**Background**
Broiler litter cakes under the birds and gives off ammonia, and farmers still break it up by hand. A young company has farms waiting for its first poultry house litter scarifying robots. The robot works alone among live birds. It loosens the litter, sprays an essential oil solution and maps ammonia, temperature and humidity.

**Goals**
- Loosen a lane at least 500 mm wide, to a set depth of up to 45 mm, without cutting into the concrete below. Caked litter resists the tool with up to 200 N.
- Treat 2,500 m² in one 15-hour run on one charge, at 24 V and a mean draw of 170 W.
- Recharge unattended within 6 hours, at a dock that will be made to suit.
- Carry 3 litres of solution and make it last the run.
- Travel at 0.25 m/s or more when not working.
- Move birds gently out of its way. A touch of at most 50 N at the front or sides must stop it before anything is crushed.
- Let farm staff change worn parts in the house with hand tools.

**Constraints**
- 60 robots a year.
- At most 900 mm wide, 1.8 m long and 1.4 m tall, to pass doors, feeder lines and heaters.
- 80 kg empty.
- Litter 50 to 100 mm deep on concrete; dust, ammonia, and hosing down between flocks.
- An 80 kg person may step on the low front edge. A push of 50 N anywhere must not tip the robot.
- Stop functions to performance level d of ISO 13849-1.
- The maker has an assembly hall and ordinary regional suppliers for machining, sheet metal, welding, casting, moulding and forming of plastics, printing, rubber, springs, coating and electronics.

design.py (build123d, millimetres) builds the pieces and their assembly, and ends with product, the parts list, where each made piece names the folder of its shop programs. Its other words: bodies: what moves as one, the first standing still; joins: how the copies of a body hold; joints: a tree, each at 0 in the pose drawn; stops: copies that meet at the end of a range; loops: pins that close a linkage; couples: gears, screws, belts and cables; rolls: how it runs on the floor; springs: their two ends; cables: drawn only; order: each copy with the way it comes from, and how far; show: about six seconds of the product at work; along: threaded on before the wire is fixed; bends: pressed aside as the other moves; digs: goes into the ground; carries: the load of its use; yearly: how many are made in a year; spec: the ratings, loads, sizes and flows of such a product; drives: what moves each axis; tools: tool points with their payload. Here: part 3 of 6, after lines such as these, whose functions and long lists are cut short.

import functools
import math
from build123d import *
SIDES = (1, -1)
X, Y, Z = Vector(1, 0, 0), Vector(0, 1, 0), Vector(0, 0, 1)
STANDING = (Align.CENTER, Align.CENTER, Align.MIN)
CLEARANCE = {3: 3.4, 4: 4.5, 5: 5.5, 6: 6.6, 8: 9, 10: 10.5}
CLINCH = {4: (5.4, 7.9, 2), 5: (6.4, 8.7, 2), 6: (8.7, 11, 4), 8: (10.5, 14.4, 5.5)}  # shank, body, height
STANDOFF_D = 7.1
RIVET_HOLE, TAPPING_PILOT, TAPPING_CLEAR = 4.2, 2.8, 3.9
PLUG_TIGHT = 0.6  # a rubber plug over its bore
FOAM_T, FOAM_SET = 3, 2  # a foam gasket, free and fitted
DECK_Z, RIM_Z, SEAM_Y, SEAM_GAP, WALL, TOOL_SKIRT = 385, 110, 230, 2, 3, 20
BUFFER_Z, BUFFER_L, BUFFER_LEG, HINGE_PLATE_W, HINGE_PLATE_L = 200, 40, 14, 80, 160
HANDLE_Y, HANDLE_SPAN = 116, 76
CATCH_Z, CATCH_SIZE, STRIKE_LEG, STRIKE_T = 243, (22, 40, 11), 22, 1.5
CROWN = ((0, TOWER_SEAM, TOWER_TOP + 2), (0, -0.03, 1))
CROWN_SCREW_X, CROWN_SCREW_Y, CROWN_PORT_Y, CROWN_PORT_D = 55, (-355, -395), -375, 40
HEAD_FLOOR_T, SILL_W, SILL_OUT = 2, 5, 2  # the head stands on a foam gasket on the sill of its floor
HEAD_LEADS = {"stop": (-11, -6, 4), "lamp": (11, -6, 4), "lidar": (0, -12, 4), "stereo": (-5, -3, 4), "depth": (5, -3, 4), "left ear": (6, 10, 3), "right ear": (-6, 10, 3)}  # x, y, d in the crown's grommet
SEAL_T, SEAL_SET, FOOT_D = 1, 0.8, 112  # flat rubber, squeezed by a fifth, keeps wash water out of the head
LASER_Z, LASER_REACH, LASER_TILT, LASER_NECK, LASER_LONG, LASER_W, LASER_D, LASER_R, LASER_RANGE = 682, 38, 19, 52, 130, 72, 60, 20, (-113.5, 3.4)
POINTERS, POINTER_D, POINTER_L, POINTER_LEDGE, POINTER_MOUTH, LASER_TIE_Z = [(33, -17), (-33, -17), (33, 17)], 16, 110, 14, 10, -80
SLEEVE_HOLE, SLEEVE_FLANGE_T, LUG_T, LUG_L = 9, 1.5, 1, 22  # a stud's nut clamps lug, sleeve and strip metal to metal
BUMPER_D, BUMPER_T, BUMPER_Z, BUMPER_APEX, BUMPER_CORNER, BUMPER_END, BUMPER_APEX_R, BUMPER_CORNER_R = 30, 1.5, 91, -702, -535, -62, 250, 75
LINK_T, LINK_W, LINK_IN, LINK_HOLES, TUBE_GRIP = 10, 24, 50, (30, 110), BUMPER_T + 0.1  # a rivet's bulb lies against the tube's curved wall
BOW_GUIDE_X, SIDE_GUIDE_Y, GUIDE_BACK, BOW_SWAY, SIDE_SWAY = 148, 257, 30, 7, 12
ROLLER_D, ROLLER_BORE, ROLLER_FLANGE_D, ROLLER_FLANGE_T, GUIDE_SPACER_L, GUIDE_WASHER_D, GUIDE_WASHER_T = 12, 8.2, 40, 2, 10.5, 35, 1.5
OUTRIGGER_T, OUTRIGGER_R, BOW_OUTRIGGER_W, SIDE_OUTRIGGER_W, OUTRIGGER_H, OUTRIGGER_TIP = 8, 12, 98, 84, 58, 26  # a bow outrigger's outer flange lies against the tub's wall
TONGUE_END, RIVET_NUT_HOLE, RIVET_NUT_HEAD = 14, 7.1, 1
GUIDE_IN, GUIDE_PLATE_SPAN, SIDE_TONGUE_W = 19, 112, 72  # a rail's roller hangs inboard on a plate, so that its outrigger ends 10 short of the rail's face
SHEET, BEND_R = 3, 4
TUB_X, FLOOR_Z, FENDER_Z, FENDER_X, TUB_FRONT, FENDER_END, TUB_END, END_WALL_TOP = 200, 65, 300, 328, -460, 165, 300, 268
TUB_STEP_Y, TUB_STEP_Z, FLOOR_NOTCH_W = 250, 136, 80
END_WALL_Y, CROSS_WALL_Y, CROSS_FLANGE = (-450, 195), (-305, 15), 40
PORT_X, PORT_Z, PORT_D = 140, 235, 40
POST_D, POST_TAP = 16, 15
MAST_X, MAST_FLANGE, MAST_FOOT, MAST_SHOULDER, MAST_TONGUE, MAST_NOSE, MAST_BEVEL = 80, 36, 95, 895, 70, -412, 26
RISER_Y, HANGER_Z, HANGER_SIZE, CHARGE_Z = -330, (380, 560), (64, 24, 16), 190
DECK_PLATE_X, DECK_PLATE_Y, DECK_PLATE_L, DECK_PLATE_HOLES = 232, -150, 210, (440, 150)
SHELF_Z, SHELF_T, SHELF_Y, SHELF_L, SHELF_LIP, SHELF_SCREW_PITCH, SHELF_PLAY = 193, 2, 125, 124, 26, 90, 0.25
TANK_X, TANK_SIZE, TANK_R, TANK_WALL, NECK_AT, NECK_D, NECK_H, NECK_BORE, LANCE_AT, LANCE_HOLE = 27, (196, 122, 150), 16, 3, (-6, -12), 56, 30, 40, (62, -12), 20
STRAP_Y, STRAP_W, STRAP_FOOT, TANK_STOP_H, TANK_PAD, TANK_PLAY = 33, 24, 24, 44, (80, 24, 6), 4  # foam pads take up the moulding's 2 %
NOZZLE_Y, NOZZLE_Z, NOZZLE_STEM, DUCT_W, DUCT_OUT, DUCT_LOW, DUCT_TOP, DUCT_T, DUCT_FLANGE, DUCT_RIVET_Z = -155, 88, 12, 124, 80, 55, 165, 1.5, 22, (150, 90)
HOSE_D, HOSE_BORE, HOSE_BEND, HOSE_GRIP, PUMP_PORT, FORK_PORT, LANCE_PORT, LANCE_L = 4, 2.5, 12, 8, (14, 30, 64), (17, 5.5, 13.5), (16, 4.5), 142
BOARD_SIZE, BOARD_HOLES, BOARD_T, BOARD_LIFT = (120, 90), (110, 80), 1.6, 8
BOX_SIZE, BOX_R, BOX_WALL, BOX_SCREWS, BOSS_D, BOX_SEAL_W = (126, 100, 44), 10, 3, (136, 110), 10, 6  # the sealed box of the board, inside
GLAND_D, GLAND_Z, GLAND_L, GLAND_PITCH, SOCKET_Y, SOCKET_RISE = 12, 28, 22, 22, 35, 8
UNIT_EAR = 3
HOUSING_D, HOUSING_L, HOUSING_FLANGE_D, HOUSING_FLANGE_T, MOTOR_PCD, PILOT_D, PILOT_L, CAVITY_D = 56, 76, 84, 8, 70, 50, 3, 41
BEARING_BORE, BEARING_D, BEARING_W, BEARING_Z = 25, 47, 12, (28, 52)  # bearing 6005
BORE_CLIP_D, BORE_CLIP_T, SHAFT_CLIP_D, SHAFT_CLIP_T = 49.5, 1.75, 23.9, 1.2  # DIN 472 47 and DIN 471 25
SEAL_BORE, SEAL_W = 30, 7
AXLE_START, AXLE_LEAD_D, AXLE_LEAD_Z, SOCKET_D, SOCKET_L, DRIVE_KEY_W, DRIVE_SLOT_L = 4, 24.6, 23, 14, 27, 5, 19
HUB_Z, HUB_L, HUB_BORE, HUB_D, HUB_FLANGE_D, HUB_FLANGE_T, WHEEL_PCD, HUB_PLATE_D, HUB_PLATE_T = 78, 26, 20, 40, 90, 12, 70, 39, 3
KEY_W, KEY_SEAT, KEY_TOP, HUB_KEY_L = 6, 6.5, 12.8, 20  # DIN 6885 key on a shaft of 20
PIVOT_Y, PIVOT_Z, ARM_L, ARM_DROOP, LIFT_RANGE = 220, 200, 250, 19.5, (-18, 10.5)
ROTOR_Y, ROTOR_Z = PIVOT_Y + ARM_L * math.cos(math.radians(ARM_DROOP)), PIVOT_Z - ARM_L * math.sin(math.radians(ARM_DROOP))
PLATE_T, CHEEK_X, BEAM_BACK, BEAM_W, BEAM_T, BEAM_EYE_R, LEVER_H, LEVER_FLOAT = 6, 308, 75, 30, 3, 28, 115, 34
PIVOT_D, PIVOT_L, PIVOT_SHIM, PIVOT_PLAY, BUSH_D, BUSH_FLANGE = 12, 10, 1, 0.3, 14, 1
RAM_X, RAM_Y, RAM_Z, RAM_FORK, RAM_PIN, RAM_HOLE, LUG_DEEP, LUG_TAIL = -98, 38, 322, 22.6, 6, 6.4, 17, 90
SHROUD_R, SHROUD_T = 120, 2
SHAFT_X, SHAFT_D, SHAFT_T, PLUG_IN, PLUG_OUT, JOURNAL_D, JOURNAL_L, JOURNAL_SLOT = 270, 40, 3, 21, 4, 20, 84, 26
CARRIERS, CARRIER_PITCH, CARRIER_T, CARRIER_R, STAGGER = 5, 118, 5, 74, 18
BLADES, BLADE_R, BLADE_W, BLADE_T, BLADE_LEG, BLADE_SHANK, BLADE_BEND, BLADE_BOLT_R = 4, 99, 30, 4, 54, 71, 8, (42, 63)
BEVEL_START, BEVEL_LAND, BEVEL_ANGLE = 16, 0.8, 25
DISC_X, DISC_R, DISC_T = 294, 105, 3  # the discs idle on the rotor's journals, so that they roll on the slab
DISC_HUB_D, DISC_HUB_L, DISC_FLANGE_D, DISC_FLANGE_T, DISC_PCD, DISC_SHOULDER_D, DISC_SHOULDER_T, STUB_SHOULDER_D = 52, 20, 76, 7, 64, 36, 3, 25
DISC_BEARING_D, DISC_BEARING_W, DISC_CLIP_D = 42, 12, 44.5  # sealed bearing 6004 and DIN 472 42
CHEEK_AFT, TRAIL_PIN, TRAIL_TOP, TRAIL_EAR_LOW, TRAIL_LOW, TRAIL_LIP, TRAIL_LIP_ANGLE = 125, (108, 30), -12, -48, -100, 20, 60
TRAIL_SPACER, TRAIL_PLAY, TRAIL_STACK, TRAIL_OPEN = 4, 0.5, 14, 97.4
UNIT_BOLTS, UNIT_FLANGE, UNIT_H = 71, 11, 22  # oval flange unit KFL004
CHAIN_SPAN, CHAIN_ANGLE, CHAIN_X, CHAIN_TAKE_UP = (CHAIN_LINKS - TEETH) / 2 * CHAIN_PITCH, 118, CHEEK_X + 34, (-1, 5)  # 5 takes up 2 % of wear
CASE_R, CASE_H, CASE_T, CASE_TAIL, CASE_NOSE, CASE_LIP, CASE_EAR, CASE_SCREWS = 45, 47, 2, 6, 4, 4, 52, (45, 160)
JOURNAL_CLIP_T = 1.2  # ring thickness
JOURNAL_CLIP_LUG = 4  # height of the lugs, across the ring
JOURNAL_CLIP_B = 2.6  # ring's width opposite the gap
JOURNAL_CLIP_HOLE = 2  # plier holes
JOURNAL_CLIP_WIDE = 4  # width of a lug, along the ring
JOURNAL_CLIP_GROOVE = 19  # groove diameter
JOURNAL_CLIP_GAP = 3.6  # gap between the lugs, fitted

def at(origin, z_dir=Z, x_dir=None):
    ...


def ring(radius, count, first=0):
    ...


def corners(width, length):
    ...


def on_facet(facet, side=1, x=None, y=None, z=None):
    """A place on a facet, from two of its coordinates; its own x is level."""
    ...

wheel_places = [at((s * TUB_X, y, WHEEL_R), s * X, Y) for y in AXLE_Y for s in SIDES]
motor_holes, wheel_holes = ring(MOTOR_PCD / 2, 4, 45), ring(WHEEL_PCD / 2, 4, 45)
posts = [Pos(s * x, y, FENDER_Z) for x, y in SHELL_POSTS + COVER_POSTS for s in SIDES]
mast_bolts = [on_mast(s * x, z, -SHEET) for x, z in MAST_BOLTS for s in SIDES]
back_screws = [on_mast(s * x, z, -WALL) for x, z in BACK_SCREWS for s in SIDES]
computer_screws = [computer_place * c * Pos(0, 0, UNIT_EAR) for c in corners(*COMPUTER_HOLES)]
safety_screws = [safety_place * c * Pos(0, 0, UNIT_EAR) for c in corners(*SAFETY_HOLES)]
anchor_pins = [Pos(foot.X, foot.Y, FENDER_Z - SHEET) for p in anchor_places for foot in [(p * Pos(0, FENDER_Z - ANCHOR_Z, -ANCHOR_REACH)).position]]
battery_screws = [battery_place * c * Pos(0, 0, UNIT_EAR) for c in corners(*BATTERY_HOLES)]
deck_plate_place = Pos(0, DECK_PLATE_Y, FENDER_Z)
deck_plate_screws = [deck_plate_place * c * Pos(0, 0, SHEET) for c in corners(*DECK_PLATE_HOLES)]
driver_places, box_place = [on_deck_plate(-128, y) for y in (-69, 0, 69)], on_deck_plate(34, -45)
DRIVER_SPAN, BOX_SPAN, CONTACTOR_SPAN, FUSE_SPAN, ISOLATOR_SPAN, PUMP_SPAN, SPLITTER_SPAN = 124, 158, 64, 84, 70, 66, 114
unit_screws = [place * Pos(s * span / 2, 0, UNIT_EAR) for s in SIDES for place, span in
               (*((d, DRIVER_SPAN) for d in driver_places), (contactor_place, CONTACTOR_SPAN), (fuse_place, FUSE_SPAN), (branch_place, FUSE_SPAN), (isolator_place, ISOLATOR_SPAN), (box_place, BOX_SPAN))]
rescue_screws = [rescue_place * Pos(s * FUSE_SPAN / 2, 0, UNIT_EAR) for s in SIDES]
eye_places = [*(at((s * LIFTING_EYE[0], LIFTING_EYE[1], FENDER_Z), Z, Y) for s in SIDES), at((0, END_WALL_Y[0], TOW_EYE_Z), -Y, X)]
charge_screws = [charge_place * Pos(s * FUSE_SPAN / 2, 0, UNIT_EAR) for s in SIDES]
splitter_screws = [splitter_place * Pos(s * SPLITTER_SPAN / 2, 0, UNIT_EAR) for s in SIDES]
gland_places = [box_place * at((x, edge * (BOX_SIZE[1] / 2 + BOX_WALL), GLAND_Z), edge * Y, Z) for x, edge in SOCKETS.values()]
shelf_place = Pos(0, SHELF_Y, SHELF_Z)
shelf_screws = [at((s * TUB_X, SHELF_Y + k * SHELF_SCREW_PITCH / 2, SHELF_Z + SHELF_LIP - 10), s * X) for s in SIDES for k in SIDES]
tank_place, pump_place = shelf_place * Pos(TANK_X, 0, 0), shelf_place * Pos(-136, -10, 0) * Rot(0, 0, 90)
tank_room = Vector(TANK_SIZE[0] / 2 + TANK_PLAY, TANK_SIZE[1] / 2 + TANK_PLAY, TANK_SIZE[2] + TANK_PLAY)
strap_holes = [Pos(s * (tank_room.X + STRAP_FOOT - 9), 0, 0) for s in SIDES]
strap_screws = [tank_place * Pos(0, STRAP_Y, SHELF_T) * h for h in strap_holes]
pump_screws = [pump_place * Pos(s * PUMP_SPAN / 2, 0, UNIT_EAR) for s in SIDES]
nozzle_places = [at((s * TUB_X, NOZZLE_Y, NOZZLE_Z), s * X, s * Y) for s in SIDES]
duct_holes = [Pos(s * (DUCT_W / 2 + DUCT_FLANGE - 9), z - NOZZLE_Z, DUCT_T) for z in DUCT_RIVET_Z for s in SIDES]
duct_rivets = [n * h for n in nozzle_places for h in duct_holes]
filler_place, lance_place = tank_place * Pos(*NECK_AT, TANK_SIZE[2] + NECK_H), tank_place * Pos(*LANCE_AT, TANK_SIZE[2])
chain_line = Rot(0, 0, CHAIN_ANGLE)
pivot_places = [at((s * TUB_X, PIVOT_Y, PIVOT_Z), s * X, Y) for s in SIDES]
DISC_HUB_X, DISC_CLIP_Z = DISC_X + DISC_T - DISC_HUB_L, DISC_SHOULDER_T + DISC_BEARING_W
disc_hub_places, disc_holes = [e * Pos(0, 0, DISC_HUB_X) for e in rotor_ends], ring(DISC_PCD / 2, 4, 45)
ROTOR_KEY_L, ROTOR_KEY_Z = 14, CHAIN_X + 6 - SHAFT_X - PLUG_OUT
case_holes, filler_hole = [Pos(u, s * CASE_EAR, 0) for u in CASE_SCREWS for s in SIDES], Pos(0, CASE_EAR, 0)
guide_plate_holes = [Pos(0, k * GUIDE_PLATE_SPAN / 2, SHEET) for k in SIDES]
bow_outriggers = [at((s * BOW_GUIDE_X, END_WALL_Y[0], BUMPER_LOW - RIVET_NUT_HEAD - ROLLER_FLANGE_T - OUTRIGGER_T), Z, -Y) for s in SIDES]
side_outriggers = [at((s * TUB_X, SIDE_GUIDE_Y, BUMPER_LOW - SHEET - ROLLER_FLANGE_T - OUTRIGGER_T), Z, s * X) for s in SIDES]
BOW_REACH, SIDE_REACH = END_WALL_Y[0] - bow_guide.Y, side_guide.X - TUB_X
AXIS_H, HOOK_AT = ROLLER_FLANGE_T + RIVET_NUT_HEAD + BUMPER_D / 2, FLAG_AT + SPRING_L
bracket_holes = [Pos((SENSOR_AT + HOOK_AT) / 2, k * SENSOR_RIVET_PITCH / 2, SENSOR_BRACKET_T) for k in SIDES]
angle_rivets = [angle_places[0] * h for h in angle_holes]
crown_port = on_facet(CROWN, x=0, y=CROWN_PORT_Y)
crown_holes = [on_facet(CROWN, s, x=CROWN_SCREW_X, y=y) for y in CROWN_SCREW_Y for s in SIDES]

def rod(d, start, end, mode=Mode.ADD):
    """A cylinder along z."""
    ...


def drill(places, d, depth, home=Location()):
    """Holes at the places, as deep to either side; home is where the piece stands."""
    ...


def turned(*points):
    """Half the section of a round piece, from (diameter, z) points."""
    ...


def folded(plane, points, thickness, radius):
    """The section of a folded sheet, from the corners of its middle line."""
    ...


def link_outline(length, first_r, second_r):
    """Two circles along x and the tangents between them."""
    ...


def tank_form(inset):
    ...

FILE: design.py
def make_guide_plate():
    end, half = GUIDE_PLATE_SPAN / 2 + 10, LINK_W / 2
    inboard = -GUIDE_IN - ROLLER_FLANGE_D / 2
    with BuildPart() as plate:
        with BuildSketch() as outline:
            Polygon((half, -end), (half, end), (-half, end), (inboard, half), (inboard, -half), (-half, -end), align=None)
            fillet(outline.vertices(), 6)
        extrude(amount=SHEET)
        drill(guide_plate_holes, RIVET_HOLE, 2 * SHEET)
        drill([Pos(-GUIDE_IN, 0, SHEET)], CLINCH[5][0], 2 * SHEET)
    return plate.part


def guide_window(sway):
    """A roller's room along x: it can go sideways only by leaving the V at either end."""
    end = GUIDE_BACK / 2
    with BuildSketch() as window:
        Polygon((-end, 0), (0, -SIDE_SWAY), (end, 0), (0, SIDE_SWAY), align=None)
        Rectangle(GUIDE_BACK + 2, 2 * sway, mode=Mode.INTERSECT)
        offset(amount=ROLLER_D / 2)
    return window.sketch


def outrigger(width, flanges):
    """A tapered channel along x."""
    t, leg = OUTRIGGER_T, (width - OUTRIGGER_T) / 2
    with BuildPart() as channel:
        extrude(folded(Plane.YZ, [(-leg, OUTRIGGER_H), (-leg, t / 2), (leg, t / 2), (leg, OUTRIGGER_H)], t, OUTRIGGER_R), amount=flanges, dir=X)
        split(bisect_by=Plane((0, 0, OUTRIGGER_H), z_dir=(OUTRIGGER_H - OUTRIGGER_TIP, 0, flanges)), keep=Keep.BOTTOM)
    return channel.part


def make_bow_outrigger():
    web = BOW_OUTRIGGER_W - 2 * (OUTRIGGER_T + OUTRIGGER_R + 1)
    with BuildPart() as arm:
        add(outrigger(BOW_OUTRIGGER_W, HOOK_AT + 5))
        with BuildSketch():
            RectangleRounded(BOW_REACH + TONGUE_END, web, web / 2 - 1, align=(Align.MIN, Align.CENTER))
            add(Pos(BOW_REACH - GUIDE_BACK / 2, 0) * guide_window(BOW_SWAY), mode=Mode.SUBTRACT)
        extrude(amount=OUTRIGGER_T)
        drill(bracket_holes, RIVET_HOLE, 2 * OUTRIGGER_T)
    return arm.part


def make_side_outrigger():
    web, flanges = SIDE_OUTRIGGER_W - 2 * (OUTRIGGER_T + OUTRIGGER_R + 1), SIDE_REACH - SIDE_SWAY - ROLLER_FLANGE_D / 2 - 4
    with BuildPart() as arm:
        add(outrigger(SIDE_OUTRIGGER_W, flanges))
        with BuildSketch():
            Rectangle(SIDE_REACH, web, align=(Align.MIN, Align.CENTER))
            with Locations((SIDE_REACH, 0)):
                RectangleRounded(2 * (SIDE_SWAY + ROLLER_D), SIDE_TONGUE_W, 8)
            add(Pos(SIDE_REACH, 0) * Rot(0, 0, 90) * guide_window(SIDE_SWAY), mode=Mode.SUBTRACT)
        extrude(amount=OUTRIGGER_T)
    return arm.part


# ---- Chassis

def make_tub():
    """Floor, walls and mudguards in one folding."""
    half = [(FENDER_X, FENDER_Z - SHEET / 2), (TUB_X - SHEET / 2, FENDER_Z - SHEET / 2), (TUB_X - SHEET / 2, FLOOR_Z + SHEET / 2)]
    with BuildPart() as tub:
        extrude(folded(Plane.XZ.offset(-TUB_END), half + [(-x, z) for x, z in half[::-1]], SHEET, BEND_R), amount=TUB_END - TUB_FRONT, dir=-Y)
        with Locations((-400, FENDER_END, END_WALL_TOP), (-400, TUB_STEP_Y, TUB_STEP_Z)):
            Box(800, 200, 200, align=Align.MIN, mode=Mode.SUBTRACT)
        with Locations(*bow_outriggers):  # their webs lie in notches of the floor's front edge
            Box(END_WALL_Y[0] - TUB_FRONT, FLOOR_NOTCH_W, 3 * SHEET, align=(Align.MIN, Align.CENTER, Align.CENTER), mode=Mode.SUBTRACT)
        for places, d in ((wheel_places, PILOT_D + 0.3), ([w * h for w in wheel_places for h in motor_holes], CLEARANCE[5]), (pivot_places, CLEARANCE[10]), (posts, CLEARANCE[6]),
                          (shelf_screws, CLEARANCE[5]), (duct_rivets, RIVET_HOLE), (nozzle_places, NOZZLE_STEM + 0.5), (battery_screws, CLINCH[6][0]), (deck_plate_screws, CLINCH[5][0]), (anchor_pins, 5),
                          (rescue_screws, CLINCH[4][0]), (eye_places[:2], CLEARANCE[8])):
            drill(places, d, 10)
    return tub.part


def wall_outline(top):
    """A bulkhead's outline; its cut corners let wash water through."""
    half, low = TUB_X - SHEET, FLOOR_Z + SHEET
    with BuildSketch(Plane.XZ) as outline:
        Polygon((-half, top), (-half, low + 12), (12 - half, low), (half - 12, low), (half, low + 12), (half, top), align=None)
        with Locations(*((s * PORT_X, PORT_Z) for s in SIDES)):
            Circle(PORT_D / 2, mode=Mode.SUBTRACT)
    return outline.sketch


def make_end_wall():
    with BuildPart() as wall:
        extrude(wall_outline(END_WALL_TOP), amount=SHEET, dir=Y)
        drill(charge_screws, CLINCH[4][0], 8, Pos(0, END_WALL_Y[0], 0))
        drill(eye_places[2:], CLEARANCE[8], 8, Pos(0, END_WALL_Y[0], 0))
    return wall.part


def make_cross_wall():
    top = FENDER_Z - SHEET
    with BuildPart() as wall:
        extrude(folded(Plane.YZ, [(SHEET / 2, FLOOR_Z + SHEET), (SHEET / 2, top - SHEET / 2), (CROSS_FLANGE, top - SHEET / 2)], SHEET, BEND_R), amount=TUB_X, both=True)
        extrude(wall_outline(FENDER_Z), amount=CROSS_FLANGE, dir=Y, mode=Mode.INTERSECT)
        drill(mast_bolts, CLEARANCE[8], 5, Pos(0, CROSS_WALL_Y[0], 0))
    return wall.part


def make_floor_rib():
    # It ties the tub's walls together in line with the side outriggers' front flanges
    with BuildPart() as rib:
        extrude(wall_outline(side_outriggers[0].position.Z + OUTRIGGER_H), amount=SHEET / 2, both=True)
    return rib.part


def make_ram_lug():
    """It lies on the cross wall's flange and runs down its face."""
    drop, wall = RAM_Z - FENDER_Z + SHEET, CROSS_WALL_Y[1] - RAM_Y
    with BuildPart() as lug:
        with BuildSketch():
            Polygon((wall, -drop), (9, -drop), (11, 0), (0, 11), (wall, 0), (wall - LUG_DEEP, -drop), (wall - 7, -drop - LUG_TAIL), (wall, -drop - LUG_TAIL), align=None)
            Circle(11)
            Circle(RAM_HOLE / 2, mode=Mode.SUBTRACT)
        extrude(amount=PLATE_T / 2, both=True)
    return lug.part


def make_mast():
    back = CROSS_WALL_Y[0] - SHEET / 2
    under_crown = lambda y: (y, on_facet(CROWN, x=0, y=y).position.Z - (WALL + SHEET / 2) * Vector(CROWN[1]).length)
    bevel, leg = under_crown(back - MAST_BEVEL), MAST_X - SHEET / 2
    with BuildPart() as mast:
        extrude(folded(Plane.XY.offset(MAST_FOOT), [(-leg, back - MAST_FLANGE), (-leg, back), (leg, back), (leg, back - MAST_FLANGE)], SHEET, BEND_R), amount=MAST_SHOULDER - MAST_FOOT, dir=Z)
        extrude(folded(Plane.YZ, [(back, MAST_SHOULDER - 10), (back, bevel[1] - MAST_BEVEL), bevel, under_crown(MAST_NOSE)], SHEET, BEND_R), amount=MAST_TONGUE, both=True)
        for places, d in ((mast_bolts, CLINCH[8][0]), (back_screws + crown_holes, CLINCH[5][0]), (computer_screws + safety_screws, STANDOFF_D), (splitter_screws, CLINCH[4][0]),
                          ([crown_port], CROWN_PORT_D)):
            drill(places, d, 13)
    return mast.part


def make_deck_plate():
    with BuildPart() as plate:
        with BuildSketch():
            RectangleRounded(2 * DECK_PLATE_X, DECK_PLATE_L, 8)
        extrude(amount=SHEET)
        for places, d in ((deck_plate_screws, CLEARANCE[5]), (unit_screws, CLINCH[4][0]), (angle_rivets, RIVET_HOLE)):
            drill(places, d, 15, deck_plate_place)
    return plate.part


def make_board():
    with BuildPart() as board:
        with BuildSketch():
            RectangleRounded(*BOARD_SIZE, 3)
        extrude(amount=BOARD_T)
        drill(corners(*BOARD_HOLES), 3.2, 3)
    return board.part


def ears(span, width):
    """The screw tabs of a boxed unit."""
    with BuildSketch() as tabs:
        RectangleRounded(span + 14, width, 5)
        with Locations((-span / 2, 0), (span / 2, 0)):
            Circle(CLEARANCE[4] / 2, mode=Mode.SUBTRACT)
    return tabs.sketch


def box_outline(grow):
    """The inside of the board's box, grown all round."""
    with BuildSketch() as outline:
        RectangleRounded(BOX_SIZE[0] + 2 * grow, BOX_SIZE[1] + 2 * grow, BOX_R + grow)
    return outline.sketch


def lid_outline():
    with BuildSketch() as outline:
        RectangleRounded(*(side + BOSS_D for side in BOX_SCREWS), BOSS_D / 2)
    return outline.sketch


def make_board_box():
    """The lid seats on four bosses, which leave the gasket two thirds of its thickness."""
    high, top = BOX_SIZE[2], BOX_SIZE[2] + FOAM_SET
    with BuildPart() as box:
        extrude(box_outline(BOX_WALL), amount=high)
        extrude(Pos(0, 0, high) * lid_outline(), amount=-BOX_WALL)
        extrude(ears(BOX_SPAN, 24), amount=UNIT_EAR)
        with Locations(*corners(*BOX_SCREWS)):
            rod(BOSS_D, top - 12, top)
            rod(5, top - 9, top, Mode.SUBTRACT)  # M4 inserts
        extrude(Pos(0, 0, BOX_WALL) * box_outline(0), amount=high, mode=Mode.SUBTRACT)
        with Locations(*corners(*BOARD_HOLES)):
            rod(BOSS_D - 2, BOX_WALL, BOARD_LIFT)
            rod(4, BOARD_LIFT - 6, BOARD_LIFT, Mode.SUBTRACT)  # M3 inserts
        drill(gland_places, GLAND_D + 0.3, BOX_WALL + 1, box_place)
    return box.part


def make_box_gasket():
    with BuildPart() as gasket:
        extrude(box_outline(BOX_SEAL_W), amount=FOAM_T)
        extrude(box_outline(0), amount=FOAM_T, mode=Mode.SUBTRACT)
    return gasket.part


def make_board_lid():
    with BuildPart() as lid:
        extrude(lid_outline(), amount=SHEET)
        drill(corners(*BOX_SCREWS), CLEARANCE[4], SHEET + 1)
    return lid.part


def make_shelf():
    leg, low, stop = TUB_X - SHEET - SHELF_PLAY - SHELF_T / 2, -SHELF_T / 2, tank_room.Y + SHELF_T / 2
    with BuildPart() as shelf:
        extrude(folded(Plane.XZ, [(-leg, SHELF_LIP), (-leg, low), (leg, low), (leg, SHELF_LIP)], SHELF_T, SHELF_T), amount=SHELF_L / 2, both=True)
        extrude(folded(Plane.YZ.offset(TANK_X), [(-stop, TANK_STOP_H), (-stop, low), (stop, low), (stop, TANK_STOP_H)], SHELF_T, SHELF_T), amount=50, both=True)  # stops for the tank
        for places, d in ((shelf_screws + strap_screws, CLINCH[5][0]), (pump_screws, CLINCH[4][0])):
            drill(places, d, 8, shelf_place)
    return shelf.part


def make_tank():
    with BuildPart() as tank:
        add(tank_form(0))
        add(tank_form(TANK_WALL), mode=Mode.SUBTRACT)
        drill([filler_place], NECK_BORE, 6, tank_place)
        drill([lance_place], LANCE_HOLE, 6, tank_place)
    return tank.part


def make_tank_strap():
    leg, top = tank_room.X + SHELF_T / 2, tank_room.Z + SHELF_T / 2
    half = [(tank_room.X + STRAP_FOOT, SHELF_T / 2), (leg, SHELF_T / 2), (leg, top)]
    with BuildPart() as strap:
        extrude(folded(Plane.XZ, half + [(-x, z) for x, z in half[::-1]], SHELF_T, SHELF_T), amount=STRAP_W / 2, both=True)
        drill(strap_holes, CLEARANCE[5], 4)
    return strap.part


def make_mist_duct():
    """A hood over the nozzle, between the wheels and open toward the litter."""
    low, top, out = DUCT_LOW - NOZZLE_Z, DUCT_TOP - NOZZLE_Z, DUCT_OUT - DUCT_T / 2
    half = [(DUCT_W / 2 + DUCT_FLANGE, DUCT_T / 2), (DUCT_W / 2, DUCT_T / 2), (DUCT_W / 2, out)]
    with BuildPart() as duct:
        extrude(folded(Plane.XZ.offset(-low), half + [(-x, z) for x, z in half[::-1]], DUCT_T, DUCT_T), amount=top - low, dir=Y)
        extrude(folded(Plane.YZ, [(low, out), (top + 4, out), (top + 4, 1)], DUCT_T, DUCT_T), amount=DUCT_W / 2 - 4, both=True)  # roof
        drill(duct_holes, RIVET_HOLE, 5)
    return duct.part


POST_H = DECK_Z - WALL - FENDER_Z
HINGE_POST_H = POST_H - SHEET


def tapped_post(high):
    with BuildPart() as post:
        rod(POST_D, 0, high)
        chamfer(post.edges().filter_by(GeomType.CIRCLE), 0.5)
        drill([Location(), Pos(0, 0, high)], 6, POST_TAP)  # M6
        drill([Location(), Pos(0, 0, high)], 5, POST_TAP + 3)
    return post.part


def make_post():
    return tapped_post(POST_H)


def make_hinge_post():
    return tapped_post(HINGE_POST_H)


# ---- Wheel units

BORE_CLIP_Z, SHAFT_CLIP_Z, COLLAR_Z = BEARING_Z[1] + BEARING_W, BEARING_Z[0] - SHAFT_CLIP_T - 0.1, BEARING_Z[1] + BEARING_W
AXLE_END, AXLE_TAP, HUB_SEAT_D = HUB_Z + HUB_L - 0.5, 16, HUB_BORE - 0.02
HOUSING_OUTSIDE = [(HOUSING_D - 2, HOUSING_L), (HOUSING_D, HOUSING_L - 1), (HOUSING_D, HOUSING_FLANGE_T), (HOUSING_FLANGE_D - 1, HOUSING_FLANGE_T), (HOUSING_FLANGE_D, HOUSING_FLANGE_T - 0.5), (HOUSING_FLANGE_D, 0)]
HOUSING_INSIDE = [(BEARING_D + 1.2, HOUSING_L), (BEARING_D, HOUSING_L - 1), (BEARING_D, BEARING_Z[0]), (CAVITY_D, BEARING_Z[0]), (CAVITY_D, PILOT_L)]
AXLE_OUTSIDE = [(HUB_SEAT_D - 1, AXLE_END), (HUB_SEAT_D, AXLE_END - 0.5), (HUB_SEAT_D, HUB_Z), (SEAL_BORE, HUB_Z), (SEAL_BORE, COLLAR_Z)]
AXLE_SEAT = [(AXLE_LEAD_D - 1.6, AXLE_START), (AXLE_LEAD_D, AXLE_START + 0.8), (AXLE_LEAD_D, AXLE_LEAD_Z), (BEARING_BORE, AXLE_LEAD_Z + 1), (BEARING_BORE, COLLAR_Z),
             (SEAL_BORE - 1, COLLAR_Z), (SEAL_BORE, COLLAR_Z + 1.5)]
HUB_OUTSIDE = [(HUB_D - 2, HUB_L), (HUB_D, HUB_L - 1), (HUB_D, HUB_FLANGE_T), (HUB_FLANGE_D - 1, HUB_FLANGE_T), (HUB_FLANGE_D, HUB_FLANGE_T - 0.5), (HUB_FLANGE_D, 0)]
SPACER_D, INNER_SPACER_D, INNER_SPACER_BORE, SPACER_L = BEARING_D - 0.2, 31, BEARING_BORE + 0.2, BEARING_Z[1] - BEARING_Z[0] - BEARING_W


def key_seat(z, length):
    """A closed keyway on the +x side of a shaft of 20."""
    with BuildSketch(Plane.YZ.offset(KEY_SEAT)) as seat:
        with Locations((0, z)):
            SlotOverall(length, KEY_W, rotation=90)
    return seat.sketch

def make_axle_housing():
    with BuildPart() as housing:
        revolve(turned(*HOUSING_OUTSIDE, (PILOT_D, 0), (PILOT_D, PILOT_L), *HOUSING_INSIDE[::-1]), Axis.Z)
        rod(BORE_CLIP_D, BORE_CLIP_Z, BORE_CLIP_Z + BORE_CLIP_T + 0.1, Mode.SUBTRACT)
        drill(motor_holes, CLEARANCE[5], HOUSING_FLANGE_T + 1)
    return housing.part


def make_bearing_spacer():
    with BuildPart() as spacer:
        rod(SPACER_D, 0, SPACER_L)
        rod(CAVITY_D, 0, SPACER_L, Mode.SUBTRACT)
    return spacer.part


def make_inner_spacer():
    """When the axle is pressed in, it passes the force from one inner ring to the other, and none goes through the balls."""
    with BuildPart() as spacer:
        rod(INNER_SPACER_D, 0, SPACER_L)
        rod(INNER_SPACER_BORE, 0, SPACER_L, Mode.SUBTRACT)
    return spacer.part


def make_axle():
    with BuildPart() as axle:
        revolve(turned((0, AXLE_START), *AXLE_SEAT, *AXLE_OUTSIDE[-2::-1], (0, AXLE_END)), Axis.Z)
        revolve(turned((SHAFT_CLIP_D, SHAFT_CLIP_Z), (30, SHAFT_CLIP_Z), (30, BEARING_Z[0]), (SHAFT_CLIP_D, BEARING_Z[0])), Axis.Z, mode=Mode.SUBTRACT)
        rod(SOCKET_D, AXLE_START, AXLE_START + SOCKET_L, Mode.SUBTRACT)
        rod(8, AXLE_END - AXLE_TAP, AXLE_END, Mode.SUBTRACT)  # M8
        rod(6.8, AXLE_END - AXLE_TAP - 4, AXLE_END, Mode.SUBTRACT)
        with BuildSketch(Plane.YZ):  # slot for the gearmotor's key
            with Locations((0, AXLE_START)):
                SlotOverall(2 * DRIVE_SLOT_L, DRIVE_KEY_W, rotation=90)
        extrude(amount=BEARING_BORE, mode=Mode.SUBTRACT)
        extrude(key_seat(HUB_Z + HUB_L / 2, HUB_KEY_L), amount=KEY_W, mode=Mode.SUBTRACT)
    return axle.part


def make_hub():
    with BuildPart() as hub:
        revolve(turned(*HUB_OUTSIDE, (HUB_BORE + 1.2, 0), (HUB_BORE, 0.6), (HUB_BORE, HUB_L)), Axis.Z)
        with Locations((KEY_TOP / 2, 0, 0)):
            Box(KEY_TOP, KEY_W, HUB_L, align=STANDING, mode=Mode.SUBTRACT)
        drill(wheel_holes, 8, HUB_FLANGE_T + 1)  # M8
    return hub.part


def make_hub_plate():
    """It holds the hub on, and the rim comes off over it."""
    with BuildPart() as plate:
        with BuildSketch():
            Circle(HUB_PLATE_D / 2)
            Circle(CLEARANCE[8] / 2, mode=Mode.SUBTRACT)
        extrude(amount=HUB_PLATE_T)
    return plate.part


# ---- Tiller

BEAM_X, BEAM_HOLE = CHEEK_X + PLATE_T + 4, BEAM_W + 0.3  # the square beam clocks the plates that are welded on it


def make_cheek():
    """A side of the swing frame, about the rotor's axis; the rotor enters through the slot."""
    beam, slide = (PIVOT_Y + BEAM_BACK - ROTOR_Y, PIVOT_Z - ROTOR_Z), CHAIN_TAKE_UP[1] - CHAIN_TAKE_UP[0]
    with BuildPart() as cheek:
        with BuildSketch() as outline:
            Polygon((CHEEK_AFT, -50), (CHEEK_AFT, 54), (-52, 222), (-124, 212), (-198, 76), (-70, -28), (10, -74), align=None)
            fillet(outline.vertices(), 14)
            with Locations(beam):
                Rectangle(BEAM_HOLE, BEAM_HOLE, mode=Mode.SUBTRACT)
            with Locations(chain_line * Pos(0, 60)):
                SlotCenterToCenter(120, JOURNAL_SLOT, rotation=90, mode=Mode.SUBTRACT)
            with Locations(*(chain_line * Pos(s * UNIT_BOLTS / 2, 0) for s in SIDES)):
                Circle(CLEARANCE[8] / 2, mode=Mode.SUBTRACT)
            with Locations(chain_line * Pos(CHAIN_SPAN + sum(CHAIN_TAKE_UP) / 2, 0)):  # the motor slides to tension the chain
                SlotCenterToCenter(slide, PILOT_D + 0.4, mode=Mode.SUBTRACT)
                SlotCenterToCenter(slide + MOTOR_PCD, CLEARANCE[6], mode=Mode.SUBTRACT)
                with Locations(*((0, s * MOTOR_PCD / 2) for s in SIDES)):
                    SlotCenterToCenter(slide, CLEARANCE[6], mode=Mode.SUBTRACT)
        extrude(amount=PLATE_T)
        drill([chain_line * h for h in case_holes], 4, PLATE_T + 1)  # M4
        drill([Pos(*TRAIL_PIN)], RAM_HOLE, PLATE_T + 1)
    return cheek.part


def make_slot_filler():
    """It shuts the rotor's slot behind the chain case."""
    with BuildPart() as filler:
        with BuildSketch():
            with Locations((0, JOURNAL_SLOT / 2)):
                RectangleRounded(JOURNAL_SLOT - 0.4, CASE_EAR + 10 - JOURNAL_SLOT / 2, 2, align=(Align.CENTER, Align.MIN))
        extrude(amount=PLATE_T)
        drill([filler_hole], 4, PLATE_T + 1)  # M4
    return filler.part


def make_shroud():
    corner = SHROUD_R * math.tan(math.radians(22.5))
    with BuildPart() as shroud:
        extrude(folded(Plane.XY, [(SHROUD_R, -8), (SHROUD_R, corner), (corner, SHROUD_R), (-corner, SHROUD_R), (-(SHROUD_R + corner) / 2, (SHROUD_R + corner) / 2)], SHROUD_T, BEND_R), amount=CHEEK_X, both=True)
    return shroud.part


def make_trailing_guard():
    """It hangs by two ears outside the cheeks; its turned-back lip stiffens it and rides on the litter."""
    web, ear, lip = CHEEK_AFT + SHEET / 2, CHEEK_X + PLATE_T + TRAIL_SPACER + TRAIL_PLAY, Vector(0, -TRAIL_LIP).rotate(Axis.Z, TRAIL_LIP_ANGLE)
    root = CHEEK_AFT - BEND_R - SHEET
    with BuildPart() as guard:
        extrude(folded(Plane.XY, [(web, TRAIL_TOP), (web, TRAIL_LOW), (web + lip.X, TRAIL_LOW + lip.Y)], SHEET, BEND_R), amount=DISC_X + DISC_T, both=True)
        extrude(folded(Plane.XZ.offset(-TRAIL_TOP), [(root, -ear - SHEET / 2), (web, -ear - SHEET / 2), (web, ear + SHEET / 2), (root, ear + SHEET / 2)], SHEET, BEND_R), amount=TRAIL_TOP - TRAIL_EAR_LOW, dir=-Y)
        with BuildSketch(Plane.XY.offset(ear), Plane.XY.offset(-ear - SHEET)):
            Polygon((root, TRAIL_EAR_LOW), (root, TRAIL_PIN[1]), (2 * TRAIL_PIN[0] - root, TRAIL_PIN[1]), (2 * TRAIL_PIN[0] - root, TRAIL_EAR_LOW), align=None)
            with Locations(TRAIL_PIN):
                Circle(root - TRAIL_PIN[0])
                Circle(RAM_HOLE / 2, mode=Mode.SUBTRACT)
        extrude(amount=SHEET, dir=Z)
    return guard.part


def make_beam():
    with BuildPart() as beam:
        Box(BEAM_W, BEAM_W, 2 * BEAM_X)
        Box(BEAM_W - 2 * BEAM_T, BEAM_W - 2 * BEAM_T, 2 * BEAM_X, mode=Mode.SUBTRACT)
    return beam.part


def make_swing_arm():
    with BuildPart() as arm:
        extrude(link_outline(BEAM_BACK, BEAM_EYE_R, 19), amount=PLATE_T / 2, both=True)
        Box(BEAM_HOLE, BEAM_HOLE, PLATE_T, mode=Mode.SUBTRACT)
        drill([Pos(BEAM_BACK, 0, 0)], BUSH_D, PLATE_T)
    return arm.part


def make_lift_lever():
    """The tiller hangs on the actuator's pin at the slot's front end, and rides up freely where its discs meet the floor."""
    eye, far = Vector(LEVER_H, 0), Vector(LEVER_H, -LEVER_FLOAT)
    with BuildPart() as lever:
        with BuildSketch():
            for end in (eye, far):
                add(link_outline(end.length, BEAM_EYE_R, 11), rotation=-end.get_angle(X))
            Polygon((0, 0), (far.X, far.Y), (eye.X, eye.Y), align=None)
            with Locations((eye + far) / 2):
                SlotCenterToCenter(LEVER_FLOAT, 22, rotation=90)
                SlotCenterToCenter(LEVER_FLOAT, RAM_HOLE, rotation=90, mode=Mode.SUBTRACT)
            Rectangle(BEAM_HOLE, BEAM_HOLE, mode=Mode.SUBTRACT)
        extrude(amount=PLATE_T / 2, both=True)
    return lever.part


def make_rotor_tube():
    with BuildPart() as tube:
        rod(SHAFT_D, -SHAFT_X, SHAFT_X)
        rod(SHAFT_D - 2 * SHAFT_T, -SHAFT_X, SHAFT_X, Mode.SUBTRACT)
    return tube.part


PLUG_D, COLLAR_D = SHAFT_D - 2 * SHAFT_T - 0.3, SHAFT_D - 2  # the collar squares the stub on the tube's end
STUB_SHOULDER, STUB_CLIP_Z = (DISC_HUB_X + z - SHAFT_X - PLUG_OUT for z in (DISC_SHOULDER_T, DISC_CLIP_Z))
STUB_JOURNAL = [(JOURNAL_D - 1.6, JOURNAL_L), (JOURNAL_D, JOURNAL_L - 0.8), (JOURNAL_D, STUB_SHOULDER), (STUB_SHOULDER_D, STUB_SHOULDER), (STUB_SHOULDER_D, 0)]
STUB_PLUG = [(PLUG_D - 2, -PLUG_IN - PLUG_OUT), (PLUG_D, 1 - PLUG_IN - PLUG_OUT), (PLUG_D, -PLUG_OUT), (COLLAR_D, -PLUG_OUT)]


def make_rotor_stub():
    with BuildPart() as stub:
        revolve(turned((0, JOURNAL_L), *STUB_JOURNAL, (COLLAR_D, 0), *STUB_PLUG[::-1], (0, -PLUG_IN - PLUG_OUT)), Axis.Z)
        add(Pos(0, 0, STUB_CLIP_Z) * make_ring(JOURNAL_CLIP_GROOVE, COLLAR_D, JOURNAL_CLIP_T + 0.1), mode=Mode.SUBTRACT)
        extrude(key_seat(ROTOR_KEY_Z, ROTOR_KEY_L), amount=KEY_W, mode=Mode.SUBTRACT)
    return stub.part


def make_carrier():
    with BuildPart() as carrier:
        with BuildSketch() as star:
            for turn in (0, 90):
                Rectangle(2 * CARRIER_R, BLADE_W - 4, rotation=turn)
            Circle(SHAFT_D / 2 + 9)
            fillet(star.vertices(), 5)
            Circle(SHAFT_D / 2 + 0.15, mode=Mode.SUBTRACT)
        extrude(amount=CARRIER_T / 2, both=True)
        drill([p for r in BLADE_BOLT_R for p in ring(r, BLADES)], CLEARANCE[6], CARRIER_T)
    return carrier.part


def blade_blank():
    """The blade before its edges are ground."""
    with BuildPart() as blank:
        extrude(folded(Plane.XZ, [(BLADE_T / 2, BLADE_SHANK), (BLADE_T / 2, BLADE_T / 2), (BLADE_LEG, BLADE_T / 2)], BLADE_T, BLADE_BEND), amount=BLADE_W / 2, both=True)
        drill([at((0, 0, BLADE_R - r), X) for r in BLADE_BOLT_R], CLEARANCE[6], BLADE_T + 1)
    return blank.part


def make_blade():
    """Sharp on both edges, so that it serves as a left and a right blade."""
    run = (BLADE_T - BEVEL_LAND) / math.tan(math.radians(BEVEL_ANGLE))
    with BuildPart() as blade:
        add(blade_blank())
        for s in SIDES:
            with BuildSketch(Plane.YZ.offset(BEVEL_START)):
                Polygon((s * BLADE_W / 2, BEVEL_LAND), (s * BLADE_W / 2, BLADE_T), (s * (BLADE_W / 2 - run), BLADE_T), align=None)
            extrude(amount=BLADE_LEG, dir=X, mode=Mode.SUBTRACT)
    return blade.part


def make_floor_disc():
    with BuildPart() as disc:
        with BuildSketch():
            Circle(DISC_R)
            Circle(DISC_HUB_D / 2 + 0.15, mode=Mode.SUBTRACT)
            with PolarLocations(0.64 * DISC_R, 6):
                Circle(26, mode=Mode.SUBTRACT)
        extrude(amount=DISC_T)
        drill(disc_holes, CLEARANCE[5], DISC_T + 1)
    return disc.part


DISC_SEAT_Z = DISC_HUB_L - DISC_T
DISC_HUB_FRONT = [(DISC_HUB_D - 1, DISC_HUB_L), (DISC_HUB_D, DISC_HUB_L - 0.5), (DISC_HUB_D, DISC_SEAT_Z), (DISC_FLANGE_D, DISC_SEAT_Z)]
DISC_HUB_BACK = [(DISC_HUB_D - 1, 0), (DISC_HUB_D, 0.5), (DISC_HUB_D, DISC_SEAT_Z - DISC_FLANGE_T), (DISC_FLANGE_D, DISC_SEAT_Z - DISC_FLANGE_T)]
DISC_HUB_INSIDE = [(DISC_BEARING_D + 1, DISC_HUB_L), (DISC_BEARING_D, DISC_HUB_L - 0.8), (DISC_BEARING_D, DISC_SHOULDER_T), (DISC_SHOULDER_D, DISC_SHOULDER_T), (DISC_SHOULDER_D, 0)]


def make_disc_hub():
    with BuildPart() as hub:
        revolve(turned(*DISC_HUB_FRONT, *DISC_HUB_BACK[::-1], *DISC_HUB_INSIDE[::-1]), Axis.Z)
        rod(DISC_CLIP_D, DISC_CLIP_Z, DISC_CLIP_Z + BORE_CLIP_T + 0.1, Mode.SUBTRACT)
        drill([h * Pos(0, 0, DISC_SEAT_Z) for h in disc_holes], 5, DISC_FLANGE_T + 1)  # M5
    return hub.part


def case_outline(grow):
    with BuildSketch() as outline:
        with Locations(((CHAIN_SPAN + CASE_NOSE - CASE_TAIL) / 2, 0)):
            SlotCenterToCenter(CHAIN_SPAN + CASE_NOSE + CASE_TAIL, 2 * (CASE_R + grow))
    return outline.sketch


def case_foot():
    """The face with which the chain case lies on its gasket."""
    with BuildSketch() as foot:
        add(case_outline(CASE_LIP))
        with Locations(*(Pos(h.position.X, h.position.Y / 2) for h in (*case_holes, filler_hole))):
            SlotCenterToCenter(CASE_EAR, 14, rotation=90)
        add(case_outline(-CASE_T), mode=Mode.SUBTRACT)
        with Locations(*case_holes, filler_hole):
            Circle(CLEARANCE[4] / 2, mode=Mode.SUBTRACT)
    return foot.sketch


def make_chain_case():
    with BuildPart() as case:
        extrude(case_outline(0), amount=CASE_H)
        chamfer(case.edges().group_by(Axis.Z)[-1], 1)
        extrude(case_outline(-CASE_T), amount=CASE_H - CASE_T, mode=Mode.SUBTRACT)
        extrude(case_foot(), amount=CASE_LIP)
    return case.part


def make_case_gasket():
    with BuildPart() as gasket:
        extrude(case_foot(), amount=SEAL_T)
    return gasket.part


# ---- Standard parts

def hexagon(across, start, end, mode=Mode.ADD):
    with BuildSketch(Plane.XY.offset(start)) as flats:
        RegularPolygon(across / 2, 6, major_radius=False)
    return extrude(flats.sketch, amount=end - start, dir=Z, mode=mode)


def make_cap_screw(d, length):
    head, key = {3: (5.5, 2.5), 4: (7, 3), 5: (8.5, 4), 6: (10, 5), 8: (13, 6)}[d]
    with BuildPart() as screw:
        rod(d, -length, 0)
        rod(head, 0, d)
        hexagon(key, d / 2, d, Mode.SUBTRACT)
    return screw.part


def make_button_screw(d, length):
    head, high, key = {3: (5.7, 1.65, 2), 4: (7.6, 2.2, 2.5), 5: (9.5, 2.75, 3)}[d]
    with BuildPart() as screw:
        revolve(turned((0, -length), (d, -length), (d, 0), (head, 0), (head, 0.15 * high), (0.8 * head, 0.65 * high), (0.45 * head, high), (0, high)), Axis.Z)
        hexagon(key, 0.3 * high, high, Mode.SUBTRACT)
    return screw.part


def make_countersunk_screw(d, length):
    with BuildPart() as screw:
        revolve(turned((0, -length), (d, -length), (d, -0.62 * d), (2.24 * d, 0), (0, 0)), Axis.Z)
        hexagon(2 * d / 3, -0.4 * d, 0, Mode.SUBTRACT)
    return screw.part


def make_hex_bolt(d, length):
    across, high = {6: (10, 4), 8: (13, 5.3)}[d]
    with BuildPart() as bolt:
        rod(d, -length, 0)
        hexagon(across, 0, high)
    return bolt.part


def make_shoulder_screw(d, length, thread, thread_length):
    with BuildPart() as screw:
        rod(thread, -length - thread_length, -length)
        rod(d, -length, 0)
        rod(d + 4 + 2 * (d > 8), 0, 0.75 * d)
        hexagon(d / 2, 0.3 * d, 0.75 * d, Mode.SUBTRACT)
    return screw.part


def make_tapping_screw(length):
    with BuildPart() as screw:
        revolve(turned((0, -length), (0.7, -length), (3.5, 2.8 - length), (3.5, 0), (6.6, 0), (6.6, 1.7), (4.5, 2.9), (0, 2.9)), Axis.Z)
    return screw.part


def make_set_screw(d, length):
    with BuildPart() as screw:
        revolve(turned((0, -length), (d - 1.2, -length), (d, 0.6 - length), (d, 0), (0, 0)), Axis.Z)
        hexagon(d / 2, -1.5, 0, Mode.SUBTRACT)
    return screw.part


def make_lock_nut(d):
    across, flats, high = {4: (7, 3.2, 5), 5: (8, 4.7, 6.2), 6: (10, 5.2, 7), 8: (13, 6.8, 9.2), 10: (16, 8.4, 11.4)}[d]
    with BuildPart() as nut:
        hexagon(across, 0, flats)
        rod(0.92 * across, flats, high)
        rod(d, 0, high, Mode.SUBTRACT)
    return nut.part


def make_thin_nut(d, across, high):
    with BuildPart() as nut:
        hexagon(across, 0, high)
        rod(d, 0, high, Mode.SUBTRACT)
    return nut.part


def make_ring(bore, outside, high):
    with BuildPart() as band:
        rod(outside, 0, high)
        rod(bore, 0, high, Mode.SUBTRACT)
    return band.part


def make_insert(d, long):
    with BuildPart() as insert:
        rod(d + 1, -long, 0)
        rod(d, -long, 0, Mode.SUBTRACT)
    return insert.part


def make_clinch_nut(d):
    shank, body, high = CLINCH[d]
    with BuildPart() as nut:
        revolve(turned((d, -0.9), (shank, -0.9), (shank, 0), (body, 0), (body, high), (d, high)), Axis.Z)
    return nut.part


def make_pin(d, length):
    with BuildPart() as pin:
        rod(d, 0, length)
    return pin.part


def make_rivet(grip):
    with BuildPart() as rivet:
        revolve(turned((2.4, 1.7), (5.5, 1.4), (8.4, 0.6), (8.4, 0), (4, 0), (4, -grip), (5.8, -grip - 0.6), (5.8, -grip - 2), (4.3, -grip - 4), (2.4, -grip - 4)), Axis.Z)
    return rivet.part


def make_key(length):
    with BuildPart() as key:
        extrude(key_seat(0, length), amount=KEY_W)
    return key.part


def make_circlip(bore, outside, thickness):
    with BuildPart() as clip:
        add(make_ring(bore, outside, thickness))
        with Locations((-outside / 2, 0, 0)):
            Box(outside, 4, 3 * thickness, mode=Mode.SUBTRACT)
    return clip.part


def make_journal_circlip():
    inner = JOURNAL_CLIP_GROOVE / 2  # it sits on the groove's floor
    across = JOURNAL_CLIP_GAP / 2 + JOURNAL_CLIP_WIDE / 2  # from the middle to a plier hole
    with BuildPart() as ring:
        with BuildSketch() as flat:
            with Locations((0, 0.2 * JOURNAL_CLIP_B)):
                Circle(inner + 0.8 * JOURNAL_CLIP_B)  # off centre: the ring thins towards its lugs
            with Locations((-across, -0.6 * inner), (across, -0.6 * inner)):
                Rectangle(JOURNAL_CLIP_WIDE, inner + JOURNAL_CLIP_LUG, align=(Align.CENTER, Align.MAX))
            Circle(inner + JOURNAL_CLIP_LUG, mode=Mode.INTERSECT)
            Circle(inner, mode=Mode.SUBTRACT)
            Rectangle(JOURNAL_CLIP_GAP, inner + 2 * JOURNAL_CLIP_LUG, align=(Align.CENTER, Align.MAX), mode=Mode.SUBTRACT)
            fillet(flat.vertices(), 0.15 * JOURNAL_CLIP_B)
            down = math.sqrt((inner + JOURNAL_CLIP_LUG - JOURNAL_CLIP_HOLE) ** 2 - across**2)
            with Locations((-across, -down), (across, -down)):
                Circle(JOURNAL_CLIP_HOLE / 2, mode=Mode.SUBTRACT)  # for the pliers
        extrude(amount=JOURNAL_CLIP_T)
    return ring.part


def make_shaft_seal():
    with BuildPart() as seal:
        revolve(turned((BEARING_D, 0), (BEARING_D, SEAL_W), (SEAL_BORE + 2, SEAL_W), (SEAL_BORE, 3), (SEAL_BORE, 2), (SEAL_BORE + 3, 1), (SEAL_BORE + 5, 5), (BEARING_D - 3, 5), (BEARING_D - 3, 0)), Axis.Z)
    return seal.part


def make_bush():
    with BuildPart() as bush:
        revolve(turned((PIVOT_D + 0.06, -BUSH_FLANGE), (20, -BUSH_FLANGE), (20, 0), (BUSH_D, 0), (BUSH_D, 8), (PIVOT_D + 0.06, 8)), Axis.Z)
    return bush.part


def make_grommet(hole, bore, panel, lip, bead=None):
    """A small one has only a bead behind the panel."""
    flange, back = hole + 2 * lip, hole + 2 * (bead or lip)
    with BuildPart() as grommet:
        revolve(turned((bore, lip), (flange, lip), (flange, 0), (hole, 0), (hole, -panel), (back, -panel), (back, -panel - lip), (bore, -panel - lip)), Axis.Z)
    return grommet.part


def make_crown_grommet():
    """A split grommet that closes round each of the head's leads."""
    with BuildPart() as grommet:
        add(make_grommet(CROWN_PORT_D + PLUG_TIGHT, 0, HEAD_FLOOR_T + WALL + SHEET, 3))
        for x, y, d in HEAD_LEADS.values():
            drill([Pos(x, y, 0)], d, 15)
    return grommet.part


def make_eye_bolt():
    with BuildPart() as bolt:
        rod(8, -13, 0)
        rod(20, 0, 6)
        with Locations(at((0, 0, 18), Y)):
            Torus(14, 4)
    return bolt.part


def make_hood_catch():
    with BuildPart() as catch:
        with Locations((-CATCH_SIZE[0] / 2, 0, -CATCH_SIZE[2])):
            add(make_block(*CATCH_SIZE))
    return catch.part


def make_catch_strike():
    """An angle whose long leg reaches forward through the seam to the magnet."""
    t = STRIKE_T
    with BuildPart() as strike:
        extrude(folded(Plane.XZ, [(t / 2, -CATCH_SIZE[2]), (t / 2, -t / 2), (STRIKE_LEG, -t / 2)], t, t), amount=CATCH_SIZE[1] / 2, both=True)
    return strike.part


def make_o_ring(bore, cord):
    with BuildPart() as seal:
        Torus((bore + cord) / 2, cord / 2)
    return seal.part


def make_rivet_nut():
    with BuildPart() as nut:
        revolve(turned((5.6, RIVET_NUT_HEAD), (10, RIVET_NUT_HEAD), (10, 0), (6.9, 0), (6.9, -1.95), (9.4, -2.5), (9.4, -3.2), (6.9, -3.8), (6.9, -10.5), (5, -10.5), (5, -5), (5.6, -5)), Axis.Z)
    return nut.part


def make_contact_sleeve():
    with BuildPart() as sleeve:
        revolve(turned((5.3, -WALL), (SLEEVE_HOLE - 0.5, -WALL), (SLEEVE_HOLE - 0.5, 0), (16, 0), (16, SLEEVE_FLANGE_T), (5.3, SLEEVE_FLANGE_T)), Axis.Z)
    return sleeve.part


def make_ring_lug():
    with BuildPart() as lug:
        with BuildSketch():
            Circle(4.75)
            Rectangle(9, 4.8, align=(Align.MIN, Align.CENTER))
            Circle(2.65, mode=Mode.SUBTRACT)
        extrude(amount=LUG_T)
        with Locations(at((0, 0, 3.35), X)):
            rod(6.7, 8.3, LUG_L)  # crimp barrel in its sleeve
    return lug.part


def make_gland():
    with BuildPart() as gland:
        revolve(turned((0, -8), (GLAND_D, -8), (GLAND_D, 5.5), (16.7, 5.5), (16.7, 16), (GLAND_D, GLAND_L), (0, GLAND_L)), Axis.Z)
        hexagon(15, 0, 3.5)
        rod(6, -8, GLAND_L, Mode.SUBTRACT)
    return gland.part


def make_laser_tie():
    with BuildPart() as tie:
        with BuildSketch(mode=Mode.PRIVATE) as bundle:
            RectangleRounded(LASER_W, LASER_D, LASER_R)
            with Locations(*POINTERS):
                Circle(POINTER_D / 2)
            make_hull()
        extrude(offset(bundle.sketch, 1.3, mode=Mode.PRIVATE), amount=5)
        extrude(bundle.sketch, amount=5, mode=Mode.SUBTRACT)
        with Locations((LASER_W / 2 + 8, 0, 2.5)):
            Box(5, 8, 8)  # head
    return tie.part


def make_hood_buffer():
    """A rubber angle inside the shell's rear edge; the hood shuts on its lip in the seam."""
    with BuildPart() as buffer:
        with BuildSketch(Plane.XZ):
            Polygon((SEAM_GAP, 0), (0, 0), (0, -WALL), (-BUFFER_LEG, -WALL), (-BUFFER_LEG, -2 * WALL), (SEAM_GAP, -2 * WALL), align=None)
        extrude(amount=BUFFER_L / 2, both=True)
    return buffer.part


def make_cable_hanger():
    length, width, high = HANGER_SIZE
    with BuildPart() as hanger:
        with BuildSketch():
            with Locations((length / 2, 0)):
                RectangleRounded(length, width, 3)
                RectangleRounded(length - 4, width - 4, 2, mode=Mode.SUBTRACT)
        extrude(amount=high / 2, both=True)
    return hanger.part


def make_hose_fork():
    reach, apart, high = FORK_PORT
    with BuildPart() as fork:
        rod(HOSE_D, -HOSE_GRIP, 0)
        rod(10, 0, high)
        with Locations(((5 - reach) / 2, 0, high)):
            Box(reach + 5, 2 * apart + 10, 11)
        rod(HOSE_BORE, -HOSE_GRIP, high, Mode.SUBTRACT)
        drill([at((0, 0, high), Y)], HOSE_BORE + 1, apart + 2.5)
        with Locations(*(at((0, s * apart, high), -X) for s in SIDES)):
            rod(HOSE_BORE, 0, reach, Mode.SUBTRACT)
            rod(HOSE_D, reach - HOSE_GRIP, reach, Mode.SUBTRACT)
    return fork.part


def make_tube_plug():
    shank = BUMPER_D - 2 * BUMPER_T + PLUG_TIGHT
    with BuildPart() as plug:
        revolve(turned((0, 3), (BUMPER_D - 4, 3), (BUMPER_D, 1.5), (BUMPER_D, 0), (shank, 0), (shank, -11), (shank - 2, -12), (shank - 6, -12), (shank - 6, 0), (0, 0)), Axis.Z)
    return plug.part


def make_thumb_screw():
    with BuildPart() as screw:
        revolve(turned((0, -16), (6, -16), (6, 0), (20, 0), (20, 3), (14, 4), (14, 10), (12, 11), (0, 11)), Axis.Z)
    return screw.part


def make_hood_knob():
    with BuildPart() as knob:
        revolve(turned((0, -12), (5, -12), (5, 0), (12, 0), (8, 6), (8, 10), (18, 13), (18, 16), (0, 17)), Axis.Z)
    return knob.part


def make_handle():
    with BuildPart() as handle:
        with BuildLine() as path:
            FilletPolyline(*((s * HANDLE_SPAN / 2, 0, z) for s, z in ((-1, 0), (-1, 25), (1, 25), (1, 0))), radius=12)
        with BuildSketch(Plane((-HANDLE_SPAN / 2, 0, 0))):
            Circle(5)
        sweep(path=path.wire())
        drill([Pos(s * HANDLE_SPAN / 2, 0, 0) for s in SIDES], 4, 10)
    return handle.part
